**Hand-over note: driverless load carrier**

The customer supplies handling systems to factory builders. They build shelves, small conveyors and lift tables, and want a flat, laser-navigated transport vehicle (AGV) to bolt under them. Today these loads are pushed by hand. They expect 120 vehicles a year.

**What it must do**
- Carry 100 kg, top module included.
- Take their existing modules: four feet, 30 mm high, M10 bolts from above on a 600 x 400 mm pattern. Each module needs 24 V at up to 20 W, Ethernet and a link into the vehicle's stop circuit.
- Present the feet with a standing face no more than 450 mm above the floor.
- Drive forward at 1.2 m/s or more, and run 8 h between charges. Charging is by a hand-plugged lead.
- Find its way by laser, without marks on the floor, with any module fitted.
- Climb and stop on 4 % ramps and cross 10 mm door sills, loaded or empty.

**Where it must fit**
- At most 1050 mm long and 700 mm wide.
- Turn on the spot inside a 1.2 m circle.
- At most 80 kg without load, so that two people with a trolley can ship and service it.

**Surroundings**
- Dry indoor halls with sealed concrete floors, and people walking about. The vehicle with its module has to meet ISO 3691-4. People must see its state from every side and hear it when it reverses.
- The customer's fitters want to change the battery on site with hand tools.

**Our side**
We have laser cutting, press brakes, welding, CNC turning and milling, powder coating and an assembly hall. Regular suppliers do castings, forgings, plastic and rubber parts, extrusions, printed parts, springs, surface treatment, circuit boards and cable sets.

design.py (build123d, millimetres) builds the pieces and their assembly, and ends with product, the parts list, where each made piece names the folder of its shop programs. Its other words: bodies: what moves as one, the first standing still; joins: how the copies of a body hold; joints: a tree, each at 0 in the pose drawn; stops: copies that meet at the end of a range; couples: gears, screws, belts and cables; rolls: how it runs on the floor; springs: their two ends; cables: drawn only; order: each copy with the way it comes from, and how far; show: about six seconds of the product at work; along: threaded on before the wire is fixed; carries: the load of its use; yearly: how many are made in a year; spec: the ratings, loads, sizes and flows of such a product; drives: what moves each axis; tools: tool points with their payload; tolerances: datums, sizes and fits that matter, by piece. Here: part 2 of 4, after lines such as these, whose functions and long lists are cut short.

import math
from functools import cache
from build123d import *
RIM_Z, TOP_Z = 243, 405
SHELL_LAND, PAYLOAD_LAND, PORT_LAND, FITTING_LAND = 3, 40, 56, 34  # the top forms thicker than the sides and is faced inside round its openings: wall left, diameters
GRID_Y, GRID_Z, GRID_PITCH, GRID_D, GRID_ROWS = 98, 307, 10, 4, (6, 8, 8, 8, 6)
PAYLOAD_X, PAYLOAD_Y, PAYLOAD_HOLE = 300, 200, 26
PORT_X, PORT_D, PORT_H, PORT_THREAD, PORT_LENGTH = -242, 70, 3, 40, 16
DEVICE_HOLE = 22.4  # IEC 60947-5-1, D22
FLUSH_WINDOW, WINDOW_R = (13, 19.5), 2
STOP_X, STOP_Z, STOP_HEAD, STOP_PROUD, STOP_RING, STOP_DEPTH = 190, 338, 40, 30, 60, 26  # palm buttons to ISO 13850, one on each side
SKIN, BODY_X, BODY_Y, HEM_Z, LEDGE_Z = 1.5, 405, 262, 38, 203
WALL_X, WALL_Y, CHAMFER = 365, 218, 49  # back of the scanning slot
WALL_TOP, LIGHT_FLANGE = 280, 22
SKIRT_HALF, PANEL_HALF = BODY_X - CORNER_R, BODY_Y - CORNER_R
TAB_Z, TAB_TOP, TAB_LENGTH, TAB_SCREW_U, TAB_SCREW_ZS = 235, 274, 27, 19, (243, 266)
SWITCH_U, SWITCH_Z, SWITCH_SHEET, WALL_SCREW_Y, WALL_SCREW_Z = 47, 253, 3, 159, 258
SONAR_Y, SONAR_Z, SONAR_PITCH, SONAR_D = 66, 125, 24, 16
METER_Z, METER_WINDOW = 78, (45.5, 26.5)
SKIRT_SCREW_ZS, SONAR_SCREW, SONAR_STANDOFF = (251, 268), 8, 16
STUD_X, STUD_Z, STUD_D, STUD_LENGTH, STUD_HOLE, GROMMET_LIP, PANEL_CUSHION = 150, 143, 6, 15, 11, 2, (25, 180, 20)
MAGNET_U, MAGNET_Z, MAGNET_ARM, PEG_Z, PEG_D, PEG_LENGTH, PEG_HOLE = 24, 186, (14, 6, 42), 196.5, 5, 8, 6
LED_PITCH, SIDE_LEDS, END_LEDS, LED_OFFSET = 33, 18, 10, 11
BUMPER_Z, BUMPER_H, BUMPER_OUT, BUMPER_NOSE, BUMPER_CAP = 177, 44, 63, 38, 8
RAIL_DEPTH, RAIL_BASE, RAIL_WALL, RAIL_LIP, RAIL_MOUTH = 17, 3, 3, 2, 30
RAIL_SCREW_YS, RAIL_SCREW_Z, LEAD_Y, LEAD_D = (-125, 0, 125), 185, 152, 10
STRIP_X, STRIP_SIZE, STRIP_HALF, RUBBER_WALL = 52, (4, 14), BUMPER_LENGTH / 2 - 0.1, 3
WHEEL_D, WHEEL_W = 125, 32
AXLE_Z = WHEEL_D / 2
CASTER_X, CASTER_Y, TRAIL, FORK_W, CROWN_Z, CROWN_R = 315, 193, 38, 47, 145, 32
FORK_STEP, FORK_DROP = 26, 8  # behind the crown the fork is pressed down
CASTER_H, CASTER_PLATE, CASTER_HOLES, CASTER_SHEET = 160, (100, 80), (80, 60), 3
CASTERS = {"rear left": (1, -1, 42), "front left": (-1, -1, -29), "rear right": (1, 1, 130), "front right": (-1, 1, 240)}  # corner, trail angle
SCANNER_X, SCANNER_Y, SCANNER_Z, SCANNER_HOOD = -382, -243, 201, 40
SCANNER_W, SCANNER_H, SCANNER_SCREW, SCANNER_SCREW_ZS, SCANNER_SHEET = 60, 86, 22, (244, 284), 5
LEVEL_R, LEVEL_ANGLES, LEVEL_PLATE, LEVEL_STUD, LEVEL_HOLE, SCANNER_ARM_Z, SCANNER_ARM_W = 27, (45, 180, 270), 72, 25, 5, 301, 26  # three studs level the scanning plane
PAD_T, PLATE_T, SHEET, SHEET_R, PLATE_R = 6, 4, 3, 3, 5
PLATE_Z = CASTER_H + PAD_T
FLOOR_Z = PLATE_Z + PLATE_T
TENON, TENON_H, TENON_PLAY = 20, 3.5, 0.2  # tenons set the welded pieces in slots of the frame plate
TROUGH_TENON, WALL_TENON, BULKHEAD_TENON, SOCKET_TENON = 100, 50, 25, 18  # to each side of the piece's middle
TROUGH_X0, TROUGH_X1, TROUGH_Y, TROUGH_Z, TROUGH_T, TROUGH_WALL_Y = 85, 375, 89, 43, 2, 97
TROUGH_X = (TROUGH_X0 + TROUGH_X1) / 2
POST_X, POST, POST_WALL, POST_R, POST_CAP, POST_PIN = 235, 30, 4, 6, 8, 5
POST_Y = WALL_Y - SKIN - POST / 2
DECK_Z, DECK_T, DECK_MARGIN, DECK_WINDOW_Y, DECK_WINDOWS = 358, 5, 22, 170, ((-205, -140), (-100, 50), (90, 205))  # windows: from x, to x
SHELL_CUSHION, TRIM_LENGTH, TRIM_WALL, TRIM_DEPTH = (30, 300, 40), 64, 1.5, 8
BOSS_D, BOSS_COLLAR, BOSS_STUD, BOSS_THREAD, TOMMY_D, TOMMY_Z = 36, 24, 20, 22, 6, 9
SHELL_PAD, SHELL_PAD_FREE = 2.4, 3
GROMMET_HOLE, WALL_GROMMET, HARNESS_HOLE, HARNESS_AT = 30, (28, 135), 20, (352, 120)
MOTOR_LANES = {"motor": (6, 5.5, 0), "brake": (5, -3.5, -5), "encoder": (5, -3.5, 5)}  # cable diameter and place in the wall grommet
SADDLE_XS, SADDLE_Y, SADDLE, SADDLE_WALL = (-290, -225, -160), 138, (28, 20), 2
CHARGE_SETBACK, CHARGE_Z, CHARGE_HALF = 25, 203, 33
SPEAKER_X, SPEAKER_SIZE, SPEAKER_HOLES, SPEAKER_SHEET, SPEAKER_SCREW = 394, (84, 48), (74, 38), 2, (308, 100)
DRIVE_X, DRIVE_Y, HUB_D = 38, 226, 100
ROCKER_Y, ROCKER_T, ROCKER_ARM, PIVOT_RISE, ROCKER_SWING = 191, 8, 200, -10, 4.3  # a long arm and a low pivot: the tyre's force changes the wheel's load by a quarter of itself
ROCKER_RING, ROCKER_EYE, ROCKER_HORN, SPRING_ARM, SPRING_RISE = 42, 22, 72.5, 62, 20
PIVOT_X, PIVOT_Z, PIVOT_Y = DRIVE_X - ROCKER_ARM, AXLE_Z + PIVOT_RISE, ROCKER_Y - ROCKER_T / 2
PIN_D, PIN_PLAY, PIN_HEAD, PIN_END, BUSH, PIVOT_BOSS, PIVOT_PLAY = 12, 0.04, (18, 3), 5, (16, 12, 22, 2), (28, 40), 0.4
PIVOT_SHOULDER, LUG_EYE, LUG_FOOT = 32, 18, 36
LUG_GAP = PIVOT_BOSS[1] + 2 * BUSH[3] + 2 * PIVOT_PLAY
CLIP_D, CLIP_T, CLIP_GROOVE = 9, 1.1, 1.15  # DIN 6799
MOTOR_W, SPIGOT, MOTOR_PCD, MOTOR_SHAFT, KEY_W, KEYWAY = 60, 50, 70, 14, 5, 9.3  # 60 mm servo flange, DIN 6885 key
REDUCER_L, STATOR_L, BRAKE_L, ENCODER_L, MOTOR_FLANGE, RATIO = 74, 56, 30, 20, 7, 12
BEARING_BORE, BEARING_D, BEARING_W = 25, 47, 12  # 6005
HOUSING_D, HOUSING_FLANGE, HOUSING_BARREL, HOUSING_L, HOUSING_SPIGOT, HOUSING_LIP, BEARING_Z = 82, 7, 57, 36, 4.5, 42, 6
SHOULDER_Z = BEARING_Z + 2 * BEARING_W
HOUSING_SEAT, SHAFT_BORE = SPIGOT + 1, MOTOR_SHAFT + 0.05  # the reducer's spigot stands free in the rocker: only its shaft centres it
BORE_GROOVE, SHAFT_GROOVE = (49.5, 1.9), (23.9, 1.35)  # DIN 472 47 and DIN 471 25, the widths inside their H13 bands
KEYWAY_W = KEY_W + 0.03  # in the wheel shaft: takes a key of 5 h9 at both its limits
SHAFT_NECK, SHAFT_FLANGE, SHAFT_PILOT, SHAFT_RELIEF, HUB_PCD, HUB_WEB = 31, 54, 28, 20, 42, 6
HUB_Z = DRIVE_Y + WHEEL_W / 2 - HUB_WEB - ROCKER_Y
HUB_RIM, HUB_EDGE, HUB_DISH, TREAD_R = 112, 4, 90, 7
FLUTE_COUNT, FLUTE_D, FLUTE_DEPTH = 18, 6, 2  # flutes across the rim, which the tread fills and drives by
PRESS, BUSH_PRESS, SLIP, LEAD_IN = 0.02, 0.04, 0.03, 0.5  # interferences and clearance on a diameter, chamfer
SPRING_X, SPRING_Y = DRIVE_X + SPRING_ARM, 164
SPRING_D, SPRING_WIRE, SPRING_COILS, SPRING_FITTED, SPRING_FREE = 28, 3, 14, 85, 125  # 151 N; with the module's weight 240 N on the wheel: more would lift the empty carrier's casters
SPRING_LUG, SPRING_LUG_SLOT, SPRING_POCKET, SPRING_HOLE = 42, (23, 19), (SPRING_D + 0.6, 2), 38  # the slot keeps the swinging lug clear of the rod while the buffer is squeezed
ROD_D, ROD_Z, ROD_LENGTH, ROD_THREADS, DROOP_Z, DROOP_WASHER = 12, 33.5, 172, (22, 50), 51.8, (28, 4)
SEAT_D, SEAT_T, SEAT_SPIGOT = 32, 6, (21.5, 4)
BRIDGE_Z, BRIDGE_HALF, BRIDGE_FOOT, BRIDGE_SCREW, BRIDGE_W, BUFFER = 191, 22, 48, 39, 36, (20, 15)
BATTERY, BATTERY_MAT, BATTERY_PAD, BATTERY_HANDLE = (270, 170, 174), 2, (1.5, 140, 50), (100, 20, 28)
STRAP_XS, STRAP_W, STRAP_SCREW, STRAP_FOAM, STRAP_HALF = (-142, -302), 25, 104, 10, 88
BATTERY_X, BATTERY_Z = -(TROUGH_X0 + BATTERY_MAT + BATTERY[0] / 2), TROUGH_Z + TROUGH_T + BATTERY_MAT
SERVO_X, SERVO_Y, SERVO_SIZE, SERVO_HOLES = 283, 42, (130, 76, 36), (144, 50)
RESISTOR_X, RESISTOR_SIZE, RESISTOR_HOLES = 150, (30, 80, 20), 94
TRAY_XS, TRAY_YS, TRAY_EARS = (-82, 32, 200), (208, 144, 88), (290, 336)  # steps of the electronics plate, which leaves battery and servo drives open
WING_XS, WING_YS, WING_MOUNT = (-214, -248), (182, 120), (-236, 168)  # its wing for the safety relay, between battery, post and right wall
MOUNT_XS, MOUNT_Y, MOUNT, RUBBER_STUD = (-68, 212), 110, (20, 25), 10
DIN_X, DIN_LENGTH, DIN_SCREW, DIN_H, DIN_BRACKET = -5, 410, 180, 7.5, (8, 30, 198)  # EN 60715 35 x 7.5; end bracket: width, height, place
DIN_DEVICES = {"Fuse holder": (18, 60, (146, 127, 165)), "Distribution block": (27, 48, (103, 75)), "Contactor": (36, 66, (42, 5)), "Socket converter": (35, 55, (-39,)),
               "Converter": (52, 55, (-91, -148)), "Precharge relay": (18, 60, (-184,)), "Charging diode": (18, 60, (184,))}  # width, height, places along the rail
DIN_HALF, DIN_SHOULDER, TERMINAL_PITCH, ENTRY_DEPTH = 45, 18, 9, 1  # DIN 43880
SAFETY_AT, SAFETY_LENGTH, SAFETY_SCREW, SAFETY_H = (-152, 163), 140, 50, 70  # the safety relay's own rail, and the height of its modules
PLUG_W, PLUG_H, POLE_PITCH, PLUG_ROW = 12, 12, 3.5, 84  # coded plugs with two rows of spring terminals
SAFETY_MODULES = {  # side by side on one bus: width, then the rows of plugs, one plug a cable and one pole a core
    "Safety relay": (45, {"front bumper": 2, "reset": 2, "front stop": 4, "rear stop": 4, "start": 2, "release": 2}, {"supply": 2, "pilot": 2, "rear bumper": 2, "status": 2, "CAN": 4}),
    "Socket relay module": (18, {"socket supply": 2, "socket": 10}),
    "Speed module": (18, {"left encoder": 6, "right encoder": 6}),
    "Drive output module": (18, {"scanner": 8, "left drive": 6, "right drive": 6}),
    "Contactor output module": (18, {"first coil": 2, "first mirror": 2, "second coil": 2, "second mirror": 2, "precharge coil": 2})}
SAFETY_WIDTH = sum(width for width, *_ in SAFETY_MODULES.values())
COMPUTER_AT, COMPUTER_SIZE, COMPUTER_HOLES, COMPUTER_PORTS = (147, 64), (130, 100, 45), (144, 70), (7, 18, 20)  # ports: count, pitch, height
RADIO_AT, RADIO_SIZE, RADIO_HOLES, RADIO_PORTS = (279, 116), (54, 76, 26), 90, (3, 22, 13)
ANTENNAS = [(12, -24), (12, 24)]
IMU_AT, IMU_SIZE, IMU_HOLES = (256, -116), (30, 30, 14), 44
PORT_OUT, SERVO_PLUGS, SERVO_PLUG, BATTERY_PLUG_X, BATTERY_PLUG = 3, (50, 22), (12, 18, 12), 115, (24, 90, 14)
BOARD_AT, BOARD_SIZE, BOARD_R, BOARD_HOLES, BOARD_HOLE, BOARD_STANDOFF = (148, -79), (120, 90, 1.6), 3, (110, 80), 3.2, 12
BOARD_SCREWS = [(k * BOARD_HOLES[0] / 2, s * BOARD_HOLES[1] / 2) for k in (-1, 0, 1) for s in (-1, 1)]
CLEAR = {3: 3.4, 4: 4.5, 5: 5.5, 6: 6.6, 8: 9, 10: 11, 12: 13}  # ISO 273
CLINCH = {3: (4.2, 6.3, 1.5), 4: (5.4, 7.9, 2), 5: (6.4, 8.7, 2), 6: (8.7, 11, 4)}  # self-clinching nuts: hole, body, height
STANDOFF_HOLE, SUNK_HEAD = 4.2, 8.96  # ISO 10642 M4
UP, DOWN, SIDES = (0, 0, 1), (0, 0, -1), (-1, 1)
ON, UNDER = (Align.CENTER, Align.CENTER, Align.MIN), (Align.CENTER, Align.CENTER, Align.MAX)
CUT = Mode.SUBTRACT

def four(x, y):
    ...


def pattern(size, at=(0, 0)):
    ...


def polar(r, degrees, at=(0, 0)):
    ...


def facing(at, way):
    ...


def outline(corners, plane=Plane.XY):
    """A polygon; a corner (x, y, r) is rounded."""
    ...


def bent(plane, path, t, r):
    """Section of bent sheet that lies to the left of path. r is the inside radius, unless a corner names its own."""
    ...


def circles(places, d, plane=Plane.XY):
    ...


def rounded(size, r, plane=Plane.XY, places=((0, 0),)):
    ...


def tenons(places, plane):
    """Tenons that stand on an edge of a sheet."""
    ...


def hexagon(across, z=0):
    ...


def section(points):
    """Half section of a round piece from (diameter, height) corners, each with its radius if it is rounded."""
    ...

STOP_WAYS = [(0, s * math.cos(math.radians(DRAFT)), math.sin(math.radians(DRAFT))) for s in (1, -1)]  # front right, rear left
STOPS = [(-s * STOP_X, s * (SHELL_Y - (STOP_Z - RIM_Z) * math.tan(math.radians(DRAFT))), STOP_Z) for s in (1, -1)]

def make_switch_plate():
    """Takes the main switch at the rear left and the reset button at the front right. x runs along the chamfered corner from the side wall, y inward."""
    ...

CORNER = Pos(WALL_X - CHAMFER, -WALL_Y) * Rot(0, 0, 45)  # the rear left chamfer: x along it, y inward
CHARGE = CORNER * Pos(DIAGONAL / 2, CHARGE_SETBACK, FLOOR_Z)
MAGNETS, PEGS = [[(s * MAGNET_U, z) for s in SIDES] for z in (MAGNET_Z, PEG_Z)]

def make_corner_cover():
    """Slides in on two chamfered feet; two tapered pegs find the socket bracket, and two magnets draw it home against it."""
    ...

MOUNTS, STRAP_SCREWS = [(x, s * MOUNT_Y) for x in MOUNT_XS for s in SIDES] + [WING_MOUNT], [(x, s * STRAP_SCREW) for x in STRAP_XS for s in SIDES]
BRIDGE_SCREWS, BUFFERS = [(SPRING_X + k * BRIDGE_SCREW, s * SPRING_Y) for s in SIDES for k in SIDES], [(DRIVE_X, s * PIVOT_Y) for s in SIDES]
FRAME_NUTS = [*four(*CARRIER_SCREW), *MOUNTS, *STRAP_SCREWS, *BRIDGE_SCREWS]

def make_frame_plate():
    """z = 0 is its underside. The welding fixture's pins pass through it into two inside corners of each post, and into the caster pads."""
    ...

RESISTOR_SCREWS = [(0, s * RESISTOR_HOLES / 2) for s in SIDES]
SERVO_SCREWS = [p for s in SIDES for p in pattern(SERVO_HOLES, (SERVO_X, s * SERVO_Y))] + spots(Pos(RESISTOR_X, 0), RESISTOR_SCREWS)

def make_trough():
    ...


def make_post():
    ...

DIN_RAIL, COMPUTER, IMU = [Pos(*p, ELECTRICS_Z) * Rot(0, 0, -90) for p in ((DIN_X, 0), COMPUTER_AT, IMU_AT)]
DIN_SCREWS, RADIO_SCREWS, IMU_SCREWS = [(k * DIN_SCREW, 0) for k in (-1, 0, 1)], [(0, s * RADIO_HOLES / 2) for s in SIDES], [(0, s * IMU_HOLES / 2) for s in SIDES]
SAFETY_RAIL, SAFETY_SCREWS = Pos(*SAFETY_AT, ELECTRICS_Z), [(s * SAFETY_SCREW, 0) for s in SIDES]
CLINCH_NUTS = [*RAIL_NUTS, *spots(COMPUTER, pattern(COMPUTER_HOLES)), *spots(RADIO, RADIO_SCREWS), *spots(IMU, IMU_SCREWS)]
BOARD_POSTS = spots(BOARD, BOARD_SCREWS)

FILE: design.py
def make_electronics_plate():
    """z = 0 is its top."""
    (front, shoulder, back), (wide, narrow, inner) = TRAY_XS, TRAY_YS
    left, right = [[(x, s * y, 8) for x, y in ((front, wide), (shoulder, wide), (shoulder, narrow), (ear, narrow), (ear, inner), (back, inner))] for s, ear in zip(SIDES, TRAY_EARS)]
    (post, tip), (outer, trough) = WING_XS, WING_YS
    wing = [(x, y, 8) for x, y in ((post, wide), (post, outer), (tip, outer), (tip, trough), (front, trough))]
    with BuildPart() as plate:
        extrude(outline(left + right[:0:-1] + wing), -SHEET)
        for d, places in {CLEAR[6]: MOUNTS, CLINCH[4][0]: CLINCH_NUTS, STANDOFF_HOLE: BOARD_POSTS}.items():
            extrude(circles(places, d), -SHEET, mode=CUT)
    return plate.part


def make_control_board():
    with BuildPart() as board:
        extrude(rounded(BOARD_SIZE, BOARD_R), BOARD_SIZE[2])
        extrude(circles(BOARD_SCREWS, BOARD_HOLE), BOARD_SIZE[2], mode=CUT)
    return board.part


SCANNER_SCREWS, LEVEL_STUDS = [polar(SCANNER_SCREW, a) for a in (135, 315)], [polar(LEVEL_R, a) for a in LEVEL_ANGLES]


def make_levelling_plate():
    """Lies on the scanner's base and hangs on three studs, each between two nuts: one turn tilts it by about a degree."""
    with BuildPart() as plate:
        extrude(rounded((LEVEL_PLATE, LEVEL_PLATE), 30), SHEET)
        extrude(circles(SCANNER_SCREWS, CLEAR[3]), SHEET, mode=CUT)
        extrude(circles(LEVEL_STUDS, 4), SHEET, mode=CUT)
    return plate.part


def make_scanner_bracket():
    """About the scanner's axis; z = 0 is the arm's underside. Countersunk screws hold it on its post without play."""
    x, y, half = -POST_X - POST / 2 - SCANNER_X, -POST_Y - SCANNER_Y, SCANNER_ARM_W / 2
    root = x - 4 * SCANNER_SHEET
    with BuildPart() as bracket:
        extrude(outline([(root, y + half), (10, y + half, 30), (-42, 2, 12), (2, -42, 12), (70, y - half, 40), (root, y - half)]), SCANNER_SHEET)
        extrude(bent(Plane.XZ.offset(-y), [(x, SCANNER_SCREW_ZS[0] - 12 - SCANNER_ARM_Z), (x, SCANNER_SHEET), (root, SCANNER_SHEET)], SCANNER_SHEET, PLATE_R), half, both=True)
        extrude(circles(LEVEL_STUDS, LEVEL_HOLE), SCANNER_SHEET, mode=CUT)
        with Locations(*[facing((x - SCANNER_SHEET, y, z - SCANNER_ARM_Z), (-1, 0, 0)) for z in SCANNER_SCREW_ZS]):
            CounterSinkHole(CLEAR[4] / 2, SUNK_HEAD / 2, SCANNER_SHEET, 90)
    return bracket.part


SPEAKER_SCREWS = [p for s in SIDES for p in pattern(SPEAKER_HOLES, (s * GRID_Y, GRID_Z + 3))]


def make_speaker_bracket():
    """x = 0 is its outer face, z = 0 the deck's top."""
    low, half = WALL_TOP + 4 - DECK_Z, GRID_Y + SPEAKER_SIZE[0] / 2 + 4
    with BuildPart() as bracket:
        extrude(bent(Plane.XZ, [(0, low), (0, SPEAKER_SHEET), (SPEAKER_SCREW[0] - 12 - SPEAKER_X, SPEAKER_SHEET)], SPEAKER_SHEET, SPEAKER_SHEET), half, both=True)
        extrude(circles([(SPEAKER_SCREW[0] - SPEAKER_X, s * SPEAKER_SCREW[1]) for s in SIDES], CLEAR[5]), SPEAKER_SHEET, mode=CUT)
        extrude(rounded((68, 36), 17, Plane.YZ, [(s * GRID_Y, GRID_Z + 3 - DECK_Z) for s in SIDES]), -SPEAKER_SHEET, mode=CUT)
        extrude(circles([(y, z - DECK_Z) for y, z in SPEAKER_SCREWS], CLINCH[3][0], Plane.YZ), -SPEAKER_SHEET, mode=CUT)
    return bracket.part


def make_socket_bracket():
    """Takes the pegs and magnets of a corner cover, and at the rear the charging socket."""
    top = CHARGE_Z + 18 - FLOOR_Z
    with BuildPart() as bracket:
        extrude(outline([(-CHARGE_HALF, 0), (CHARGE_HALF, 0), (CHARGE_HALF, top, 10), (-CHARGE_HALF, top, 10)], Plane.XZ), -SHEET)
        extrude(tenons([(s * SOCKET_TENON, -TENON_H) for s in SIDES], Plane.XZ), -SHEET)
        extrude(circles([(0, CHARGE_Z - FLOOR_Z)], DEVICE_HOLE, Plane.XZ), -SHEET, mode=CUT)
        extrude(circles([(u, z - FLOOR_Z) for u, z in PEGS], PEG_HOLE, Plane.XZ), -SHEET, mode=CUT)
    return bracket.part


# ---------------------------------------------------------------- drive modules

MOTOR_SCREWS = [polar(MOTOR_PCD / 2, a) for a in range(45, 360, 90)]
HUB_SCREWS = [polar(HUB_PCD / 2, a) for a in range(0, 360, 60)]
PIVOT_SEAT = PIVOT_BOSS[0] + 0.1


def make_rocker():
    """About the wheel's axle, lying flat: the horn meets the buffer, the tail takes the spring lug."""
    pivot, tail = (-ROCKER_ARM, PIVOT_RISE), SPRING_ARM + SPRING_LUG / 2 + 7
    with BuildPart() as rocker:
        with BuildSketch() as plan:
            Circle(ROCKER_RING)
            with Locations(pivot):
                Circle(ROCKER_EYE)
            Polygon((pivot[0], PIVOT_RISE - 17), (0, -24), (tail, SPRING_RISE - 18), (tail, SPRING_RISE + 12), (22, SPRING_RISE + 20), (22, ROCKER_HORN), (-12, ROCKER_HORN),
                    (-12, 30), (pivot[0], PIVOT_RISE + 17), align=None)
            fillet(plan.vertices(), 4)
        extrude(amount=ROCKER_T / 2, both=True)
        for d, places in {HOUSING_SEAT: [(0, 0)], PIVOT_SEAT: [pivot], CLEAR[5]: MOTOR_SCREWS}.items():
            extrude(circles(places, d), ROCKER_T, both=True, mode=CUT)
    return rocker.part


def make_pivot_boss():
    """Its shoulder stops on the rocker's inner face."""
    d, half = PIVOT_BOSS[0], PIVOT_BOSS[1] / 2
    with BuildPart() as boss:
        Cylinder(d / 2, 2 * half)
        extrude(circles([(0, 0)], PIVOT_SHOULDER, Plane.XY.offset(-half)), half - ROCKER_T / 2)
        Hole(BUSH[0] / 2)
        chamfer([e for e in boss.edges().filter_by(GeomType.CIRCLE) if abs(e.arc_center.Z) > ROCKER_T], LEAD_IN)
    return boss.part


def spring_lug_blank():
    """About the spring's axis; its +y edge is welded to the rocker, z = 0 is its top."""
    reach, half = ROCKER_Y - ROCKER_T - SPRING_Y, SPRING_LUG / 2
    with BuildPart() as lug:
        extrude(outline([(-half, reach), (-half, -half, 10), (half, -half, 10), (half, reach)]), -PAD_T)
        with BuildSketch():
            SlotOverall(*SPRING_LUG_SLOT)
        extrude(amount=-PAD_T, mode=CUT)
    return lug.part


def make_spring_lug():
    with BuildPart() as lug:
        add(spring_lug_blank())
        extrude(circles([(0, 0)], SPRING_POCKET[0]), -SPRING_POCKET[1], mode=CUT)
    return lug.part


PIN_GRIP = LUG_GAP + 2 * PAD_T + 0.6


def make_pivot_pin():
    d, groove, end = PIN_D - PIN_PLAY, -PIN_GRIP - CLIP_GROOVE, -PIN_GRIP - PIN_END
    with BuildPart() as pin:
        revolve(section([(0, end), (d - 2, end), (d, end + 1), (d, groove), (CLIP_D, groove), (CLIP_D, -PIN_GRIP), (d, -PIN_GRIP), (d, -1.5), (d - 0.6, -1.5), (d - 0.6, 0),
                         (PIN_HEAD[0], 0), (PIN_HEAD[0], PIN_HEAD[1] - 0.5), (PIN_HEAD[0] - 1, PIN_HEAD[1]), (0, PIN_HEAD[1])]), Axis.Z)
    return pin.part


def make_spring_rod():
    with BuildPart() as rod:
        Cylinder(ROD_D / 2, ROD_LENGTH, align=ON)
        chamfer(rod.edges().filter_by(GeomType.CIRCLE), 1.2)
    return rod.part


def make_spring_seat():
    """Screws along the rod to set the preload; z = 0 bears on the spring."""
    d, deep = SEAT_SPIGOT
    with BuildPart() as seat:
        revolve(section([(ROD_D, -deep), (d - 1, -deep), (d, 0.5 - deep), (d, 0), (SEAT_D, 0), (SEAT_D, SEAT_T - 0.5), (SEAT_D - 1, SEAT_T), (ROD_D, SEAT_T)]), Axis.Z)
    return seat.part


def make_spring():
    with BuildPart() as spring:
        Cylinder(SPRING_D / 2, SPRING_FITTED, align=ON)
        Cylinder(SPRING_D / 2 - SPRING_WIRE, SPRING_FITTED, align=ON, mode=CUT)
    return spring.part


def make_spring_bridge():
    top, half = BRIDGE_Z - FLOOR_Z, BRIDGE_HALF
    with BuildPart() as bridge:
        extrude(bent(Plane.XZ, [(-BRIDGE_FOOT, 0), (-half, 0), (-half, top), (half, top), (half, 0), (BRIDGE_FOOT, 0)], SHEET, SHEET_R), BRIDGE_W / 2, both=True)
        extrude(circles([(0, 0)], CLEAR[12]), top + SHEET, mode=CUT)
        extrude(circles([(s * BRIDGE_SCREW, 0) for s in SIDES], CLEAR[6]), SHEET, mode=CUT)
    return bridge.part


def make_bearing_housing():
    spigot, groove = HOUSING_SEAT - SLIP, SHOULDER_Z + BORE_GROOVE[1]
    with BuildPart() as housing:
        revolve(section([(HOUSING_LIP, -HOUSING_SPIGOT), (spigot - 1, -HOUSING_SPIGOT), (spigot, 0.5 - HOUSING_SPIGOT), (spigot, 0), (HOUSING_D, 0), (HOUSING_D, HOUSING_FLANGE),
                         (HOUSING_BARREL, HOUSING_FLANGE), (HOUSING_BARREL, HOUSING_L - 0.5), (HOUSING_BARREL - 1, HOUSING_L), (BEARING_D + 1.6, HOUSING_L), (BEARING_D, HOUSING_L - 0.8),
                         (BEARING_D, groove), (BORE_GROOVE[0], groove), (BORE_GROOVE[0], SHOULDER_Z), (BEARING_D, SHOULDER_Z), (BEARING_D, BEARING_Z), (HOUSING_LIP, BEARING_Z)]), Axis.Z)
        extrude(circles(MOTOR_SCREWS, CLEAR[5]), HOUSING_FLANGE, mode=CUT)
    return housing.part


def make_wheel_shaft():
    seat, groove, pilot, top = BEARING_BORE + PRESS / 2, BEARING_Z - SHAFT_GROOVE[1], SHAFT_PILOT - SLIP, HUB_Z + HUB_WEB - 1
    with BuildPart() as shaft:
        revolve(section([(SHAFT_BORE + 1, 0), (seat - 1.6, 0), (seat, 0.8), (seat, groove), (SHAFT_GROOVE[0], groove), (SHAFT_GROOVE[0], BEARING_Z), (seat, BEARING_Z), (seat, SHOULDER_Z),
                         (SHAFT_NECK, SHOULDER_Z), (SHAFT_NECK, HUB_Z - HUB_WEB), (SHAFT_FLANGE, HUB_Z - HUB_WEB), (SHAFT_FLANGE, HUB_Z), (pilot, HUB_Z), (pilot, top - 0.5), (pilot - 1, top),
                         (SHAFT_RELIEF, top), (SHAFT_RELIEF, SHOULDER_Z + 1), (SHAFT_BORE, SHOULDER_Z + 1), (SHAFT_BORE, 0.5)]), Axis.Z)
        Box(KEYWAY, KEYWAY_W, SHOULDER_Z + 1, align=(Align.MIN, Align.CENTER, Align.MIN), mode=CUT)
        extrude(circles(HUB_SCREWS, 5, Plane.XY.offset(HUB_Z)), -HUB_WEB, mode=CUT)
    return shaft.part


def hub_rim():
    """The stepped rim that holds the tread sideways, from the inner face to the outer; z = 0 is the wheel's middle."""
    half = WHEEL_W / 2
    return [(HUB_D, -half), (HUB_D, HUB_EDGE - half), (HUB_RIM, HUB_EDGE - half), (HUB_RIM, half - HUB_EDGE), (HUB_D, half - HUB_EDGE), (HUB_D, half)]


FLUTES = [polar(HUB_RIM / 2 - FLUTE_DEPTH + FLUTE_D / 2, 360 * k / FLUTE_COUNT) for k in range(FLUTE_COUNT)]


def make_wheel_hub():
    half, web = WHEEL_W / 2, WHEEL_W / 2 - HUB_WEB
    with BuildPart() as hub:
        revolve(section([*hub_rim(), (SHAFT_PILOT, half), (SHAFT_PILOT, web + 0.5), (SHAFT_PILOT + 1, web), (HUB_DISH, web), (HUB_DISH, -half)]), Axis.Z)
        extrude(circles(HUB_SCREWS, CLEAR[5]), half, mode=CUT)
        extrude(circles(FLUTES, FLUTE_D), half, both=True, mode=CUT)
    return hub.part


def tread_outside():
    half, shoulder = WHEEL_W / 2, WHEEL_D - 1
    return [(shoulder, half, TREAD_R), (WHEEL_D, 0), (shoulder, -half, TREAD_R)]


def make_tread():
    with BuildPart() as tread:
        revolve(section([*hub_rim(), *tread_outside()]), Axis.Z)
        with BuildSketch():
            add(circles(FLUTES, FLUTE_D))
            Circle(HUB_RIM / 2 + 1, mode=Mode.INTERSECT)
        extrude(amount=WHEEL_W / 2 - HUB_EDGE, both=True)
    return tread.part


# ---------------------------------------------------------------- bought: drive train

def make_reducer():
    """Planetary reducer with square flanges; z = 0 is its output face."""
    with BuildPart() as case:
        extrude(rounded((MOTOR_W, MOTOR_W), 4), -12)
        Cylinder(MOTOR_W / 2 - 1, REDUCER_L, align=UNDER)
        extrude(rounded((MOTOR_W, MOTOR_W), 4, Plane.XY.offset(-REDUCER_L)), 18)
        Cylinder((SPIGOT - SLIP) / 2, 3, align=ON)
        revolve(section([(0, 3), (17.2, 3), (17.2, -14), (46, -14), (46, 3.5 - REDUCER_L), (SPIGOT, 3.5 - REDUCER_L), (SPIGOT, -REDUCER_L), (0, -REDUCER_L)]), Axis.Z, mode=CUT)
        extrude(circles(MOTOR_SCREWS, 5), -12, mode=CUT)
        extrude(circles(MOTOR_SCREWS, 5, Plane.XY.offset(-REDUCER_L)), 12, mode=CUT)
    return case.part


def make_reducer_output():
    with BuildPart() as output:
        revolve(section([(0, -38), (45, -38), (45, -14.1), (17.1, -14.1), (17.1, 5), (MOTOR_SHAFT, 5), (MOTOR_SHAFT, 34.5), (MOTOR_SHAFT - 1, 35), (0, 35)]), Axis.Z)
        with Locations((0, 0, 9)):
            Box(KEYWAY - 0.3, KEY_W - SLIP, 24, align=(Align.MIN, Align.CENTER, Align.MIN))
    return output.part


def make_reducer_input():
    with BuildPart() as coupling:
        revolve(section([(0, -38.1), (12, -38.1), (12, -42), (45.9, -42), (45.9, -50), (30, -50), (30, 5 - REDUCER_L), (MOTOR_SHAFT, 5 - REDUCER_L), (MOTOR_SHAFT, -43.5), (0, -43.5)]), Axis.Z)
        with Locations((0, 0, -REDUCER_L)):
            Box(KEYWAY, KEY_W, 29, align=(Align.MIN, Align.CENTER, Align.MIN), mode=CUT)
    return coupling.part


def motor_can(length):
    """Square motor body whose corner flutes let the key reach the flange screws."""
    with BuildPart() as can:
        with BuildSketch():
            Rectangle(MOTOR_W, MOTOR_W)
            with Locations(*[polar(MOTOR_PCD / 2 + 3, a) for a in range(45, 360, 90)]):
                Circle(8, mode=CUT)
        extrude(amount=-length)
    return can.part


def make_motor_stator():
    with BuildPart() as stator:
        add(motor_can(STATOR_L))
        extrude(rounded((MOTOR_W, MOTOR_W), 4), -MOTOR_FLANGE)
        Cylinder((SPIGOT - SLIP) / 2, 3, align=ON)
        with Locations((0, MOTOR_W / 2, -24)):
            Box(18, 24, 20)
        revolve(section([(0, 3), (15.1, 3), (15.1, -8), (33, -8), (33, 6 - STATOR_L), (12.1, 6 - STATOR_L), (12.1, -STATOR_L), (0, -STATOR_L)]), Axis.Z, mode=CUT)
        extrude(circles(MOTOR_SCREWS, CLEAR[5]), -MOTOR_FLANGE, mode=CUT)
    return stator.part


def make_motor_rotor():
    tail = -STATOR_L - BRAKE_L
    with BuildPart() as rotor:
        revolve(section([(0, 30), (MOTOR_SHAFT - 1, 30), (MOTOR_SHAFT, 29.5), (MOTOR_SHAFT, 3), (15, 3), (15, -8.1), (32, -8.1), (32, 6.1 - STATOR_L), (12, 6.1 - STATOR_L),
                         (12, tail), (8, tail), (8, tail - 12), (0, tail - 12)]), Axis.Z)
        with Locations((0, 0, 8)):
            Box(KEYWAY - 0.3, KEY_W - SLIP, 20, align=(Align.MIN, Align.CENTER, Align.MIN))
    return rotor.part


def make_motor_brake():
    with BuildPart() as brake:
        add(motor_can(BRAKE_L))
        with Locations((0, MOTOR_W / 2, -BRAKE_L / 2)):
            Box(12, 16, 12)
        Cylinder(6.3, BRAKE_L, align=UNDER, mode=CUT)
    return brake.part


def make_motor_encoder():
    with BuildPart() as encoder:
        Cylinder(27, ENCODER_L, align=UNDER)
        with Locations((0, MOTOR_W / 2 - 2, -ENCODER_L / 2)):
            Box(16, 20, 14)
        Cylinder(4.3, 14, align=UNDER, mode=CUT)
    return encoder.part


def ring(outside, bore, height, edge=0, inside=False):
    with BuildPart() as part:
        Cylinder(outside / 2, height, align=ON)
        Cylinder(bore / 2, height, align=ON, mode=CUT)
        if edge:
            chamfer(part.edges().filter_by(GeomType.CIRCLE).group_by(SortBy.RADIUS)[0 if inside else -1], edge)
    return part.part


def make_inner_ring():
    return ring(32, BEARING_BORE, BEARING_W, 0.3, inside=True)


def make_outer_ring():
    return ring(BEARING_D, 32.2, BEARING_W, 0.3)


def circlip(outside, bore, thickness):
    with BuildPart() as clip:
        add(ring(outside, bore, thickness))
        Box(outside, 4, thickness, align=(Align.MIN, Align.CENTER, Align.MIN), mode=CUT)
    return clip.part


def make_bore_circlip():
    return circlip(BORE_GROOVE[0], 41.5, 1.75)


def make_shaft_circlip():
    return circlip(29.9, SHAFT_GROOVE[0], 1.2)


def make_pin_clip():
    with BuildPart() as clip:
        add(ring(18.5, CLIP_D, CLIP_T))
        Box(18.5, 7.6, CLIP_T, align=(Align.MIN, Align.CENTER, Align.MIN), mode=CUT)
    return clip.part


def make_pivot_bush():
    d, length, flange, thick = BUSH
    with BuildPart() as bush:
        revolve(section([(PIN_D + PRESS, thick), (flange, thick), (flange, 0), (d + BUSH_PRESS, 0), (d + BUSH_PRESS, 0.5 - length), (d - 1, -length), (PIN_D + PRESS, -length)]), Axis.Z)
    return bush.part


def make_buffer():
    with BuildPart() as buffer:
        revolve(section([(0, -BUFFER[1]), (BUFFER[0], -BUFFER[1], 2), (BUFFER[0], 0), (6, 0), (6, RUBBER_STUD), (0, RUBBER_STUD)]), Axis.Z)
    return buffer.part


def make_droop_washer():
    return ring(DROOP_WASHER[0], ROD_D - 0.5, DROOP_WASHER[1])


# ---------------------------------------------------------------- bought: casters, about the swivel axis on the floor

def make_caster_plate():
    with BuildPart() as plate:
        extrude(rounded(CASTER_PLATE, 9, Plane.XY.offset(CASTER_H)), -CASTER_SHEET)
        revolve(section([(0, CASTER_H), (62, CASTER_H), (62, CROWN_Z + 0.1, 5), (14, CROWN_Z + 0.1), (14, CROWN_Z - 3.1), (40, CROWN_Z - 3.1), (40, CROWN_Z - 9, 3), (0, CROWN_Z - 9)]), Axis.Z)
        extrude(circles(pattern(CASTER_HOLES), CLEAR[8], Plane.XY.offset(CASTER_H)), -CASTER_SHEET, mode=CUT)
    return plate.part


def fork_block(inset):
    crown, leg, top = CROWN_R - inset, FORK_W / 2 - inset, CROWN_Z - inset
    with BuildPart() as block:
        with BuildSketch():
            Circle(crown)
            Rectangle(2 * TRAIL, 2 * crown, align=(Align.MIN, Align.CENTER))
        extrude(amount=top)
        fillet(block.faces().sort_by(Axis.Z)[-1].edges().sort_by(Axis.X)[:-1], 6 - inset)
        extrude(outline([(-leg, 0), (leg, 0), (leg, 98, 30), (crown + 1, 132), (crown + 1, top), (-crown - 1, top), (-crown - 1, 132), (-leg, 98, 30)], Plane.YZ), 2 * TRAIL, both=True, mode=Mode.INTERSECT)
        with Locations((FORK_STEP - inset, 0, top - FORK_DROP)):
            Box(2 * TRAIL, 4 * CROWN_R, 2 * FORK_DROP, align=(Align.MIN, Align.CENTER, Align.MIN), mode=CUT)
    return block.part

def make_caster_fork():
    nose = 13
    with BuildPart() as fork:
        add(fork_block(0))
        add(fork_block(CASTER_SHEET), mode=CUT)
        cheek = [(-CROWN_R - 1, CROWN_Z), (-CROWN_R - 1, 131), (TRAIL + nose, AXLE_Z - 36, nose), (TRAIL + nose, CROWN_Z)]
        extrude(outline(cheek, Plane.XZ), FORK_W, both=True, mode=Mode.INTERSECT)
        extrude(circles([(0, 0)], 14.1, Plane.XY.offset(CROWN_Z)), -CASTER_SHEET, mode=CUT)
        extrude(circles([(TRAIL, AXLE_Z)], 8.2, Plane.XZ), FORK_W, both=True, mode=CUT)
    return fork.part


def make_caster_wheel():
    half, boss = WHEEL_W / 2, FORK_W / 2 - CASTER_SHEET - 0.3
    side = [(12.1, boss), (26, boss), (30, half - 3), (62, half - 5), (68, half - 1), (74, half - 1), (76, half), (WHEEL_D, half, 13)]
    with BuildPart() as wheel:
        revolve(section(side + [(p[0], -p[1], *p[2:]) for p in side[::-1]]), Axis.Z)
    return wheel.part


def make_axle_sleeve():
    return ring(12, 8.1, FORK_W - 2 * CASTER_SHEET)


# ---------------------------------------------------------------- bought: sensors and controls; z = 0 is the panel's outer face

def make_scanner():
    """Hangs head down; z = 0 is the hood's tip and -x its back."""
    with BuildPart() as scanner:
        extrude(rounded((SCANNER_W, SCANNER_W), 9, Plane.XY.offset(SCANNER_HOOD)), SCANNER_H - SCANNER_HOOD)
        revolve(section([(0, 0), (40, 0, 3), (51, SCANNER_HOOD), (0, SCANNER_HOOD)]), Axis.Z)
        extrude(circles([(s * 9, SCANNER_H - 20) for s in SIDES], 14, Plane.YZ), -SCANNER_W / 2 - 14)
        extrude(circles([(0, s * SCANNER_SCREW) for s in SIDES], 3, Plane.XY.offset(SCANNER_H)), -6, mode=CUT)
    return scanner.part


def make_sonar():
    """z = 0 is the back of its board."""
    cans = [(s * SONAR_PITCH / 2, 0) for s in SIDES]
    with BuildPart() as sonar:
        extrude(rounded((46, 24), 2), 1.6)
        extrude(circles(cans, SONAR_D), 13.5)
        extrude(circles(cans, SONAR_D - 3.5, Plane.XY.offset(13.5)), -2, mode=CUT)
        with Locations((15, 0, 0)):
            Box(8, 12, 7, align=UNDER)
        extrude(circles([(0, s * SONAR_SCREW) for s in SIDES], 3.2), 1.6, mode=CUT)
    return sonar.part


def make_sonar_mesh():
    with BuildPart() as mesh:
        Cylinder((SONAR_D - 3.5) / 2, 1, align=ON)
    return mesh.part


def make_sonar_standoff():
    return ring(STANDOFF_HOLE, 3, SONAR_STANDOFF)


def snap_in(window, bezel, r, depth, panel):
    """Body, bezel and two barbs of a unit that snaps into a window."""
    w, h = window[0] - 0.3, window[1] - 0.3
    with BuildPart() as unit:
        extrude(rounded(bezel, 1), bezel[2])
        extrude(rounded((w, h), r), -depth)
        for s in SIDES:
            extrude(outline([(s * (h / 2 - 1), -panel - 0.1), (s * (h / 2 + 0.65), -panel - 0.1), (s * h / 2, -panel - 6), (s * (h / 2 - 1), -panel - 6)], Plane.YZ), 3, both=True)
    return unit.part


def make_meter():
    with BuildPart() as meter:
        add(snap_in(METER_WINDOW, (48, 29, 1.5), 0.5, 19, SKIN))
        extrude(rounded((38, 20), 1, Plane.XY.offset(1.5)), -0.5, mode=CUT)
    return meter.part


def make_release_switch():
    with BuildPart() as switch:
        add(snap_in(FLUSH_WINDOW, (15, 21, 2), WINDOW_R, 17, SHELL_LAND))
        extrude(outline([(-8, 2), (8, 2), (-7, 6.5)], Plane.YZ), 5, both=True)
    return switch.part


def make_service_socket():
    with BuildPart() as socket:
        add(snap_in(FLUSH_WINDOW, (15, 22, 3), WINDOW_R, 18, SHELL_LAND))
        with Locations((0, 0, 3)):
            Box(5.1, 12.5, 9, align=UNDER, mode=CUT)  # USB A
    return socket.part


def make_start_button():
    with BuildPart() as button:
        revolve(section([(0, 7), (18, 7), (18, 8), (25, 8, 0.8), (25, 0), (22, 0), (22, -16), (18, -16), (18, -24), (0, -24)]), Axis.Z)
    return button.part


def make_capped_socket():
    with BuildPart() as socket:
        revolve(section([(0, 17), (5, 17), (5, 13.5), (29, 13.5, 1), (29, 3), (25, 3), (25, 2), (30, 2), (30, 0), (22, 0), (22, -16), (18, -16), (18, -22), (0, -22)]), Axis.Z)
        extrude(circles([polar(15, a) for a in range(0, 360, 20)], 2, Plane.XY.offset(3)), 10.5, mode=CUT)
    return socket.part


def make_charging_socket():
    with BuildPart() as socket:
        revolve(section([(0, 1), (16, 1), (16, 9), (20, 9), (20, 2), (27, 2), (27, 0), (22, 0), (22, -11), (17, -11), (17, -15), (0, -15)]), Axis.Z)
    return socket.part


def make_switch_bezel():
    with BuildPart() as bezel:
        revolve(section([(0, 1), (24, 1), (24, 6), (27, 6), (30, 3), (30, 0), (22, 0), (22, -12), (0, -12)]), Axis.Z)
    return bezel.part


def make_switch_knob():
    with BuildPart() as knob:
        revolve(section([(0, 1), (23.8, 1), (23.8, 8, 1), (0, 8)]), Axis.Z)
        extrude(rounded((6, 23), 2.5, Plane.XY.offset(8)), 11, taper=4)
    return knob.part


def make_stop_bezel():
    """Yellow ring, barrel and contacts in one body."""
    with BuildPart() as bezel:
        revolve(section([(0, 4), (20.2, 4), (20.2, 12), (30, 12), (30, 2), (STOP_RING, 2), (STOP_RING, 0), (22, 0), (22, -16), (19, -16), (19, -STOP_DEPTH), (0, -STOP_DEPTH)]), Axis.Z)
    return bezel.part


def make_stop_button():
    with BuildPart() as head:
        revolve(section([(0, 4), (20, 4), (20, 18), (STOP_HEAD, 18), (STOP_HEAD, STOP_PROUD, 8), (0, STOP_PROUD)]), Axis.Z)
    return head.part


def make_contact_block():
    """Screws onto the bezel's barrel from behind the plate."""
    with BuildPart() as block:
        Cylinder(14.5, 12, align=UNDER)
        extrude(rounded((32, 32), 3, Plane.XY.offset(-12)), -32)
        Cylinder(11, 11, align=UNDER, mode=CUT)
    return block.part


def panel_nut(d, across, height):
    with BuildPart() as part:
        extrude(hexagon(across), height)
        Cylinder(d / 2, height, align=ON, mode=CUT)
    return part.part


def make_device_nut():
    return panel_nut(22, 25, 4)


def make_port_nut():
    return panel_nut(PORT_THREAD, 46, 6)


def led_strip(count):
    with BuildPart() as strip:
        Box(count * LED_PITCH, 10, 1, align=UNDER)
        with Locations((0, 0, -1)), GridLocations(LED_PITCH, 1, count, 1):
            Box(5, 5, 1.6, align=UNDER)
    return strip.part


def make_side_light():
    return led_strip(SIDE_LEDS)


def make_end_light():
    return led_strip(END_LEDS)


def make_speaker():
    with BuildPart() as speaker:
        extrude(rounded(SPEAKER_SIZE, 5), -2)
        loft([rounded((66, 40), 19, Plane.XY.offset(-2)), rounded((34, 32), 15, Plane.XY.offset(-12))])
        Cylinder(15, 22, align=UNDER)
        loft([rounded((62, 34), 16), rounded((20, 18), 8, Plane.XY.offset(-8))], mode=CUT)
        extrude(circles(pattern(SPEAKER_HOLES), CLEAR[3]), -2, mode=CUT)
    return speaker.part


# ---------------------------------------------------------------- bought: supply and electronics

def make_battery():
    with BuildPart() as battery:
        extrude(rounded(BATTERY, 8), BATTERY[2])
        chamfer(battery.faces().sort_by(Axis.Z)[0].edges(), 2)
        extrude(rounded(BATTERY_PLUG, 3, Plane.XY.offset(BATTERY[2]), [(BATTERY_PLUG_X, 0)]), BATTERY_PLUG[2])
        half, top = BATTERY_HANDLE[0] / 2, BATTERY[2] + BATTERY_HANDLE[2]
        extrude(bent(Plane.XZ, [(-half, BATTERY[2]), (-half, top), (half, top), (half, BATTERY[2])], 6, 10), BATTERY_HANDLE[1] / 2, both=True)
    return battery.part


def pad(x, y, height):
    with BuildPart() as part:
        Box(x, y, height, align=ON)
    return part.part


def make_battery_mat():
    return pad(BATTERY[0] - 10, BATTERY[1] - 10, BATTERY_MAT)


def make_battery_pad():
    return pad(*BATTERY_PAD)


BATTERY_BLOCK = TROUGH_X1 + BATTERY_X - BATTERY[0] / 2 - 1  # the battery slides in with 1 of play or more; only the straps press on it


def make_battery_block():
    return pad(BATTERY_BLOCK, *BATTERY_PAD[1:])


def make_strap_pad():
    return pad(STRAP_W, BATTERY[1] - 20, STRAP_FOAM)


def make_panel_cushion():
    return pad(*PANEL_CUSHION)


def make_shell_cushion():
    return pad(*SHELL_CUSHION)


def make_shell_pad():
    return ring(BOSS_D, BOSS_COLLAR, SHELL_PAD_FREE)


def make_edge_trim():
    """x = 0 is the sheet's edge, z = 0 its top."""
    with BuildPart() as trim:
        extrude(rounded((TRIM_DEPTH + TRIM_WALL, DECK_T + 2 * TRIM_WALL), 1.2, Plane.XZ, [((TRIM_DEPTH - TRIM_WALL) / 2, -DECK_T / 2)]), TRIM_LENGTH / 2, both=True)
        Box(TRIM_DEPTH, TRIM_LENGTH, DECK_T, align=(Align.MIN, Align.CENTER, Align.MAX), mode=CUT)
    return trim.part


def make_cable_saddle():
    width, height = SADDLE
    with BuildPart() as saddle:
        extrude(rounded((25, width + 2 * SADDLE_WALL), 3), SADDLE_WALL)
        extrude(bent(Plane.YZ, [(-width / 2, 0), (-width / 2, height), (width / 2, height), (width / 2, 0)], SADDLE_WALL, 2), 3, both=True)
    return saddle.part


def flanged_case(size, foot, holes):
    with BuildPart() as case:
        extrude(rounded(foot, 3), 2)
        extrude(rounded(size, 3), size[2])
        extrude(circles(holes, CLEAR[4]), 2, mode=CUT)
    return case.part


def make_servo_drive():
    with BuildPart() as drive:
        add(flanged_case(SERVO_SIZE, (SERVO_HOLES[0] + 12, SERVO_SIZE[1]), pattern(SERVO_HOLES)))
        with Locations((0, 0, SERVO_SIZE[2])), GridLocations(*SERVO_PLUGS, 3, 3):
            Box(*SERVO_PLUG, align=ON)
    return drive.part


def make_brake_resistor():
    return flanged_case(RESISTOR_SIZE, (RESISTOR_SIZE[0], RESISTOR_HOLES + 12), RESISTOR_SCREWS)


def make_computer():
    length, width, height = COMPUTER_SIZE
    with BuildPart() as computer:
        add(flanged_case(COMPUTER_SIZE, (COMPUTER_HOLES[0] + 12, width), pattern(COMPUTER_HOLES)))
        with Locations((0, 0, height)), GridLocations(1, 9, 1, 10):
            Box(length, 5, 8, align=UNDER, mode=CUT)
        with Locations((0, -width / 2, COMPUTER_PORTS[2])), GridLocations(COMPUTER_PORTS[1], 1, COMPUTER_PORTS[0], 1):
            Box(14, 2 * PORT_OUT, 13)
    return computer.part


def make_radio():
    with BuildPart() as radio:
        add(flanged_case(RADIO_SIZE, (RADIO_SIZE[0], RADIO_HOLES + 12), RADIO_SCREWS))
        extrude(circles(ANTENNAS, 6, Plane.XY.offset(RADIO_SIZE[2])), 7)
        with Locations((RADIO_SIZE[0] / 2, 0, RADIO_PORTS[2])), GridLocations(1, RADIO_PORTS[1], 1, RADIO_PORTS[0]):
            Box(2 * PORT_OUT, 14, 13)
    return radio.part


def make_antenna():
    with BuildPart() as antenna:
        revolve(section([(6, 0), (10, 0), (10, 22), (8, 85, 3), (0, 85), (0, 8), (6, 8)]), Axis.Z)
    return antenna.part


def make_imu():
    return flanged_case(IMU_SIZE, (IMU_SIZE[0], IMU_HOLES + 12), IMU_SCREWS)


def din_rail(length, screws):
    with BuildPart() as rail:
        extrude(bent(Plane.YZ, [(-17.5, DIN_H - 1), (-13.5, DIN_H - 1), (-13.5, 0), (13.5, 0), (13.5, DIN_H - 1), (17.5, DIN_H - 1)], 1, 0.5), length / 2, both=True)
        extrude(circles(screws, CLEAR[4]), 1, mode=CUT)
    return rail.part


def make_din_rail():
    return din_rail(DIN_LENGTH, DIN_SCREWS)


def make_safety_rail():
    return din_rail(SAFETY_LENGTH, SAFETY_SCREWS)


def wire_entries(name):
    """(x, z) of the terminals in each end face, upper row first."""
    width, height, _ = DIN_DEVICES[name]
    count = int(width // TERMINAL_PITCH)
    return [((k - (count - 1) / 2) * TERMINAL_PITCH, height - DIN_SHOULDER - row * TERMINAL_PITCH) for row in (1, 2) for k in range(count)]


DIN_HOOK = [(17.6, 0), (17.6, -1.1), (16.9, -1.1), (17.8, -4)]


def din_device(name):
    """Modular case with terminal shoulders; z = 0 lies on the rail, and two hooks catch under its edges."""
    width, height, _ = DIN_DEVICES[name]
    shoulder, entries = height - DIN_SHOULDER, wire_entries(name)
    side = [*DIN_HOOK, (DIN_HALF, -4), (DIN_HALF, shoulder), (DIN_HALF / 2, shoulder), (DIN_HALF / 2, height)]
    with BuildPart() as device:
        extrude(outline(side + [(-y, z) for y, z in side[::-1]], Plane.YZ), width / 2, both=True)
        for s in SIDES:
            extrude(circles([(x, s * y) for x in {x for x, _ in entries} for y in (29, 38)], 5, Plane.XY.offset(shoulder)), -3, mode=CUT)
            extrude(circles(entries, 6.5, Plane.XZ.offset(s * DIN_HALF)), -s * ENTRY_DEPTH, mode=CUT)
    return device.part


def make_end_bracket():
    width, height, _ = DIN_BRACKET
    side = [*DIN_HOOK, (23, -4), (23, height / 2), (12, height)]
    with BuildPart() as bracket:
        extrude(outline(side + [(-y, z) for y, z in side[::-1]], Plane.YZ), width / 2, both=True)
    return bracket.part


def make_fuse_holder():
    return din_device("Fuse holder")


def make_distribution_block():
    return din_device("Distribution block")


def make_contactor():
    return din_device("Contactor")


def safety_plugs(name):
    """Place and poles of each plug on a module of the safety relay."""
    width, *rows = SAFETY_MODULES[name]
    return {plug: ((i - (len(rows) - 1) / 2) * width / len(rows), (k - (len(row) - 1) / 2) * PLUG_ROW / len(row), poles)
            for i, row in enumerate(rows) for k, (plug, poles) in enumerate(row.items())}


def safety_module(name):
    """z = 0 lies on the rail."""
    side = [*DIN_HOOK, (DIN_HALF, -4), (DIN_HALF, SAFETY_H)]
    with BuildPart() as module:
        extrude(outline(side + [(-y, z) for y, z in side[::-1]], Plane.YZ), SAFETY_MODULES[name][0] / 2, both=True)
        for x, y, poles in safety_plugs(name).values():
            extrude(rounded((PLUG_W, (poles / 2 + 1) * POLE_PITCH), 1, Plane.XY.offset(SAFETY_H), [(x, y)]), PLUG_H)
            terminals = [(y + (k - (poles / 2 - 1) / 2) * POLE_PITCH, SAFETY_H + PLUG_H / 2) for k in range(poles // 2)]
            for s in SIDES:
                extrude(circles(terminals, 2, Plane.YZ.offset(x + s * PLUG_W / 2)), -s * ENTRY_DEPTH, mode=CUT)
    return module.part


def make_safety_relay():
    return safety_module("Safety relay")


def make_socket_relay_module():
    return safety_module("Socket relay module")


def make_speed_module():
    return safety_module("Speed module")


def make_drive_output_module():
    return safety_module("Drive output module")


def make_contactor_output_module():
    return safety_module("Contactor output module")


def make_socket_converter():
    return din_device("Socket converter")


def make_converter():
    return din_device("Converter")


def make_precharge_relay():
    return din_device("Precharge relay")


def make_charging_diode():
    return din_device("Charging diode")


def make_rubber_mount():
    d, height = MOUNT
    with BuildPart() as mount:
        revolve(section([(0, -RUBBER_STUD), (6, -RUBBER_STUD), (6, 0), (d, 0), (d, height), (6, height), (6, height - 9), (0, height - 9)]), Axis.Z)
    return mount.part


def grommet(hole, sheet, ways=None):
    with BuildPart() as part:
        revolve(section([(0, -GROMMET_LIP), (hole + 3, -GROMMET_LIP, 0.8), (hole + 3, 0), (hole, 0), (hole, sheet), (hole + 1.6, sheet), (hole - 1, sheet + 2), (0, sheet + 2)]), Axis.Z)
        for d, x, y in ways or [(hole - 5, 0, 0)]:
            extrude(circles([(x, y)], d), sheet + 2, both=True, mode=CUT)
    return part.part


def make_wall_grommet():
    """Grips each cable of a drive module in a hole of its own."""
    return grommet(GROMMET_HOLE, TROUGH_T, MOTOR_LANES.values())


def make_plate_grommet():
    return grommet(HARNESS_HOLE, PLATE_T)


def make_lead_grommet():
    return grommet(LEAD_D, RAIL_BASE)


def make_skirt_grommet():
    """Grips a stud of the skirt, which is pushed on and pulled off from outside."""
    with BuildPart() as part:
        add(grommet(STUD_HOLE, PLATE_T, [(STUD_D - 1, 0, 0)]))
        revolve(section([(0, -GROMMET_LIP), (STUD_D + 3.5, -GROMMET_LIP), (STUD_D - 1, 0), (0, 0)]), Axis.Z, mode=CUT)
    return part.part


def make_tape_switch():
    with BuildPart() as tape:
        extrude(rounded(STRIP_SIZE, 1, Plane.XZ), STRIP_HALF, both=True)
    return tape.part


def make_magnet():
    with BuildPart() as magnet:
        Cylinder(5, 3, align=ON)
    return magnet.part


# ---------------------------------------------------------------- bought: fasteners

CAP_HEAD = {3: (5.5, 2.5), 5: (8.5, 4), 6: (10, 5), 8: (13, 6)}  # ISO 4762: diameter, key
BUTTON_HEAD = {3: (5.7, 1.65, 2), 4: (7.6, 2.2, 2.5), 5: (9.5, 2.75, 3)}  # ISO 7380: diameter, height, key
NUTS = {"ISO4032 M4": (4, 7, 3.2, 0), "ISO7040 M8": (8, 13, 6.8, 2.4), "ISO7040 M10": (10, 16, 8.4, 3), "ISO7040 M12": (12, 18, 10.8, 3.6), "ISO4035 M12": (12, 18, 6, 0)}  # thread, across flats, height, collar


def shank(d, length):
    tip = min(0.12 * d, 0.6)
    return [(0, -length), (d - 2 * tip, -length), (d, tip - length), (d, 0)]


@cache
def cap_screw(d, length):
    head, key = CAP_HEAD[d]
    with BuildPart() as screw:
        revolve(section([*shank(d, length), (head, 0), (head, 0.9 * d), (0.9 * head, d), (0, d)]), Axis.Z)
        extrude(hexagon(key, d), -0.55 * d, mode=CUT)
    return screw.part


@cache
def button_screw(d, length):
    head, high, key = BUTTON_HEAD[d]
    with BuildPart() as screw:
        with BuildSketch(Plane.XZ):
            with BuildLine():
                Polyline((0.2 * head, high), (0, high), *[(x / 2, z) for x, z in shank(d, length)], (head / 2, 0), (head / 2, 0.15 * high))
                ThreePointArc((head / 2, 0.15 * high), (0.38 * head, 0.66 * high), (0.2 * head, high))
            make_face()
        revolve(axis=Axis.Z)
        extrude(hexagon(key, high), -0.6 * high, mode=CUT)
    return screw.part


def sunk_screw(length):
    with BuildPart() as screw:
        revolve(section([*shank(4, length)[:-1], (4, 2 - SUNK_HEAD / 2), (SUNK_HEAD, 0), (0, 0)]), Axis.Z)
        extrude(hexagon(2.5), -1.8, mode=CUT)
    return screw.part


def chamfered_hexagon(across, height):
    corner, edge = across / math.cos(math.radians(30)) + 0.2, across / 16
    with BuildPart() as part:
        extrude(hexagon(across), height)
        revolve(section([(0, 0), (across - 0.1, 0), (corner, edge), (corner, height - edge), (across - 0.1, height), (0, height)]), Axis.Z, mode=Mode.INTERSECT)
    return part.part


@cache
def hex_bolt(length):
    with BuildPart() as bolt:
        add(chamfered_hexagon(13, 5.3))
        revolve(section([*shank(8, length), (0, 0)]), Axis.Z)
    return bolt.part


@cache
def nut(name):
    d, across, height, collar = NUTS[name]
    with BuildPart() as part:
        add(chamfered_hexagon(across, height))
        if collar:
            with Locations((0, 0, height)):
                Cone(0.47 * across, 0.4 * across, collar, align=ON)
        Cylinder(d / 2, height + collar, align=ON, mode=CUT)
    return part.part


@cache
def clinch_nut(d):
    hole, body, height = CLINCH[d]
    with BuildPart() as part:
        revolve(section([(d, -0.9), (hole, -0.9), (hole, 0), (body, 0), (body, height), (d, height)]), Axis.Z)
    return part.part


def make_weld_stud():
    with BuildPart() as stud:
        revolve(section([*shank(STUD_D, STUD_LENGTH)[:-1], (STUD_D, -0.8), (7.5, -0.8), (7.5, 0), (0, 0)]), Axis.Z)
    return stud.part


def make_levelling_stud():
    with BuildPart() as stud:
        revolve(section([*[(d, -z) for d, z in shank(4, LEVEL_STUD)], (0, 0)]), Axis.Z)
    return stud.part


def make_board_standoff():
    return ring(STANDOFF_HOLE, 3, BOARD_STANDOFF)


# ---------------------------------------------------------------- places

HALF_TURNS = [Rot(0, 0, 0), Rot(0, 0, 180)]  # rear or left first
SKIRTS = [turn * Pos(0, -BODY_Y) for turn in HALF_TURNS]
PANELS = [turn * Pos(BODY_X, 0) * Rot(0, 0, 90) for turn in HALF_TURNS]
BUMPERS = [turn * Pos(BODY_X, 0, BUMPER_Z) for turn in HALF_TURNS]
COVERS = [turn * Pos(SKIRT_HALF, -PANEL_HALF) for turn in HALF_TURNS]
TRAYS = [turn * Pos(-SKIRT_HALF, -PANEL_HALF) for turn in HALF_TURNS]
SWITCH = CORNER * Pos(SWITCH_U, SKIN, SWITCH_Z) * Rot(90, 0, 0)
RESET = HALF_TURNS[1] * SWITCH
SWIVELS = [Pos(i * CASTER_X, j * CASTER_Y) * Rot(0, 0, angle) for i, j, angle in CASTERS.values()]
CASTER_AXLES = [swivel * Pos(TRAIL, 0, AXLE_Z) * Rot(90, 0, 0) for swivel in SWIVELS]
AXLES = [Plane((DRIVE_X, s * ROCKER_Y, AXLE_Z), x_dir=(-s, 0, 0), z_dir=(0, s, 0)).location for s in SIDES]
MOTORS = [axle * Pos(0, 0, -ROCKER_T - REDUCER_L) for axle in AXLES]
PIVOTS = [facing((PIVOT_X, s * PIVOT_Y, PIVOT_Z), (0, s, 0)) for s in SIDES]
STUDS = [skirt * facing((s * STUD_X, SKIN, STUD_Z), (0, -1, 0)) for skirt in SKIRTS for s in SIDES]
SONARS = [turn * Plane((TROUGH_X1 + SONAR_STANDOFF, s * SONAR_Y, SONAR_Z), x_dir=(0, s, 0), z_dir=(1, 0, 0)).location for turn in HALF_TURNS for s in SIDES]
SCANNER = Pos(SCANNER_X, SCANNER_Y, SCANNER_Z) * Rot(0, 0, 225)
LEVELLING = Pos(SCANNER_X, SCANNER_Y, SCANNER_Z + SCANNER_H)
STOP_BUTTONS = [facing(place, way) for place, way in zip(STOPS, STOP_WAYS)]
SOCKET = CHARGE * Pos(0, 0, CHARGE_Z - FLOOR_Z) * Rot(90, 0, 0)
BATTERY_PADS = [Pos(BATTERY_X, 0, BATTERY_Z + 10) * Rot(0, 0, 90 * k) * Pos(BATTERY[k % 2] / 2 + BATTERY_MAT - BATTERY_PAD[0] / 2, 0) for k in (0, 1, 3)]
SWITCH_SCREWS = [turn * place for turn in HALF_TURNS for place in (*[CORNER * Pos(TAB_SCREW_U, 0, z) * Rot(90, 0, 0) for z in TAB_SCREW_ZS], facing((WALL_X, -WALL_SCREW_Y, WALL_SCREW_Z), (1, 0, 0)))]
RAIL_SCREWS = [bumper * facing((RAIL_BASE, y, RAIL_SCREW_Z - BUMPER_Z), (1, 0, 0)) for bumper in BUMPERS for y in RAIL_SCREW_YS]
FLIP = Rot(180, 0, 0)


def at(places, z):
    return [Pos(x, y, z) for x, y in places]


def on_rail(name):
    return [DIN_RAIL * Pos(x, 0, DIN_H) for x in DIN_DEVICES[name][2]]


def on_safety_rail(name):
    widths = [width for width, *_ in SAFETY_MODULES.values()]
    k = list(SAFETY_MODULES).index(name)
    return SAFETY_RAIL * Pos(sum(widths[:k]) + (widths[k] - SAFETY_WIDTH) / 2, 0, DIN_H)


def put(piece, places):
    return [piece.moved(place) for place in places]


if __name__ == "__main__":
    springs = [(SPRING_X, s * SPRING_Y) for s in SIDES]
    payload, posts = four(PAYLOAD_X, PAYLOAD_Y), four(POST_X, POST_Y)
    shell_inside, level_nut = TOP_Z - SHELL_LAND, NUTS["ISO4032 M4"][2]
    cover, post, switch_plate, button = make_corner_cover(), make_post(), make_switch_plate(), make_start_button()
    brackets = [rail * Pos(s * x, 0, DIN_H) for rail, x in ((DIN_RAIL, DIN_BRACKET[2]), (SAFETY_RAIL, (SAFETY_WIDTH + DIN_BRACKET[0]) / 2)) for s in SIDES]
    assembly = Compound(children=[
        Pos(0, 0, PLATE_Z) * make_frame_plate(),  # Frame plate-1
        *put(clinch_nut(6), [p * FLIP for p in at(FRAME_NUTS, PLATE_Z)] + at(BUFFERS, FLOOR_Z)),  # Frame clinch nut
        *put(make_trough(), [turn * Pos(TROUGH_X, 0, TROUGH_Z) for turn in HALF_TURNS]),  # Trough
        *put(clinch_nut(4), [p * FLIP for p in at(SERVO_SCREWS, TROUGH_Z)]),  # Trough clinch nut
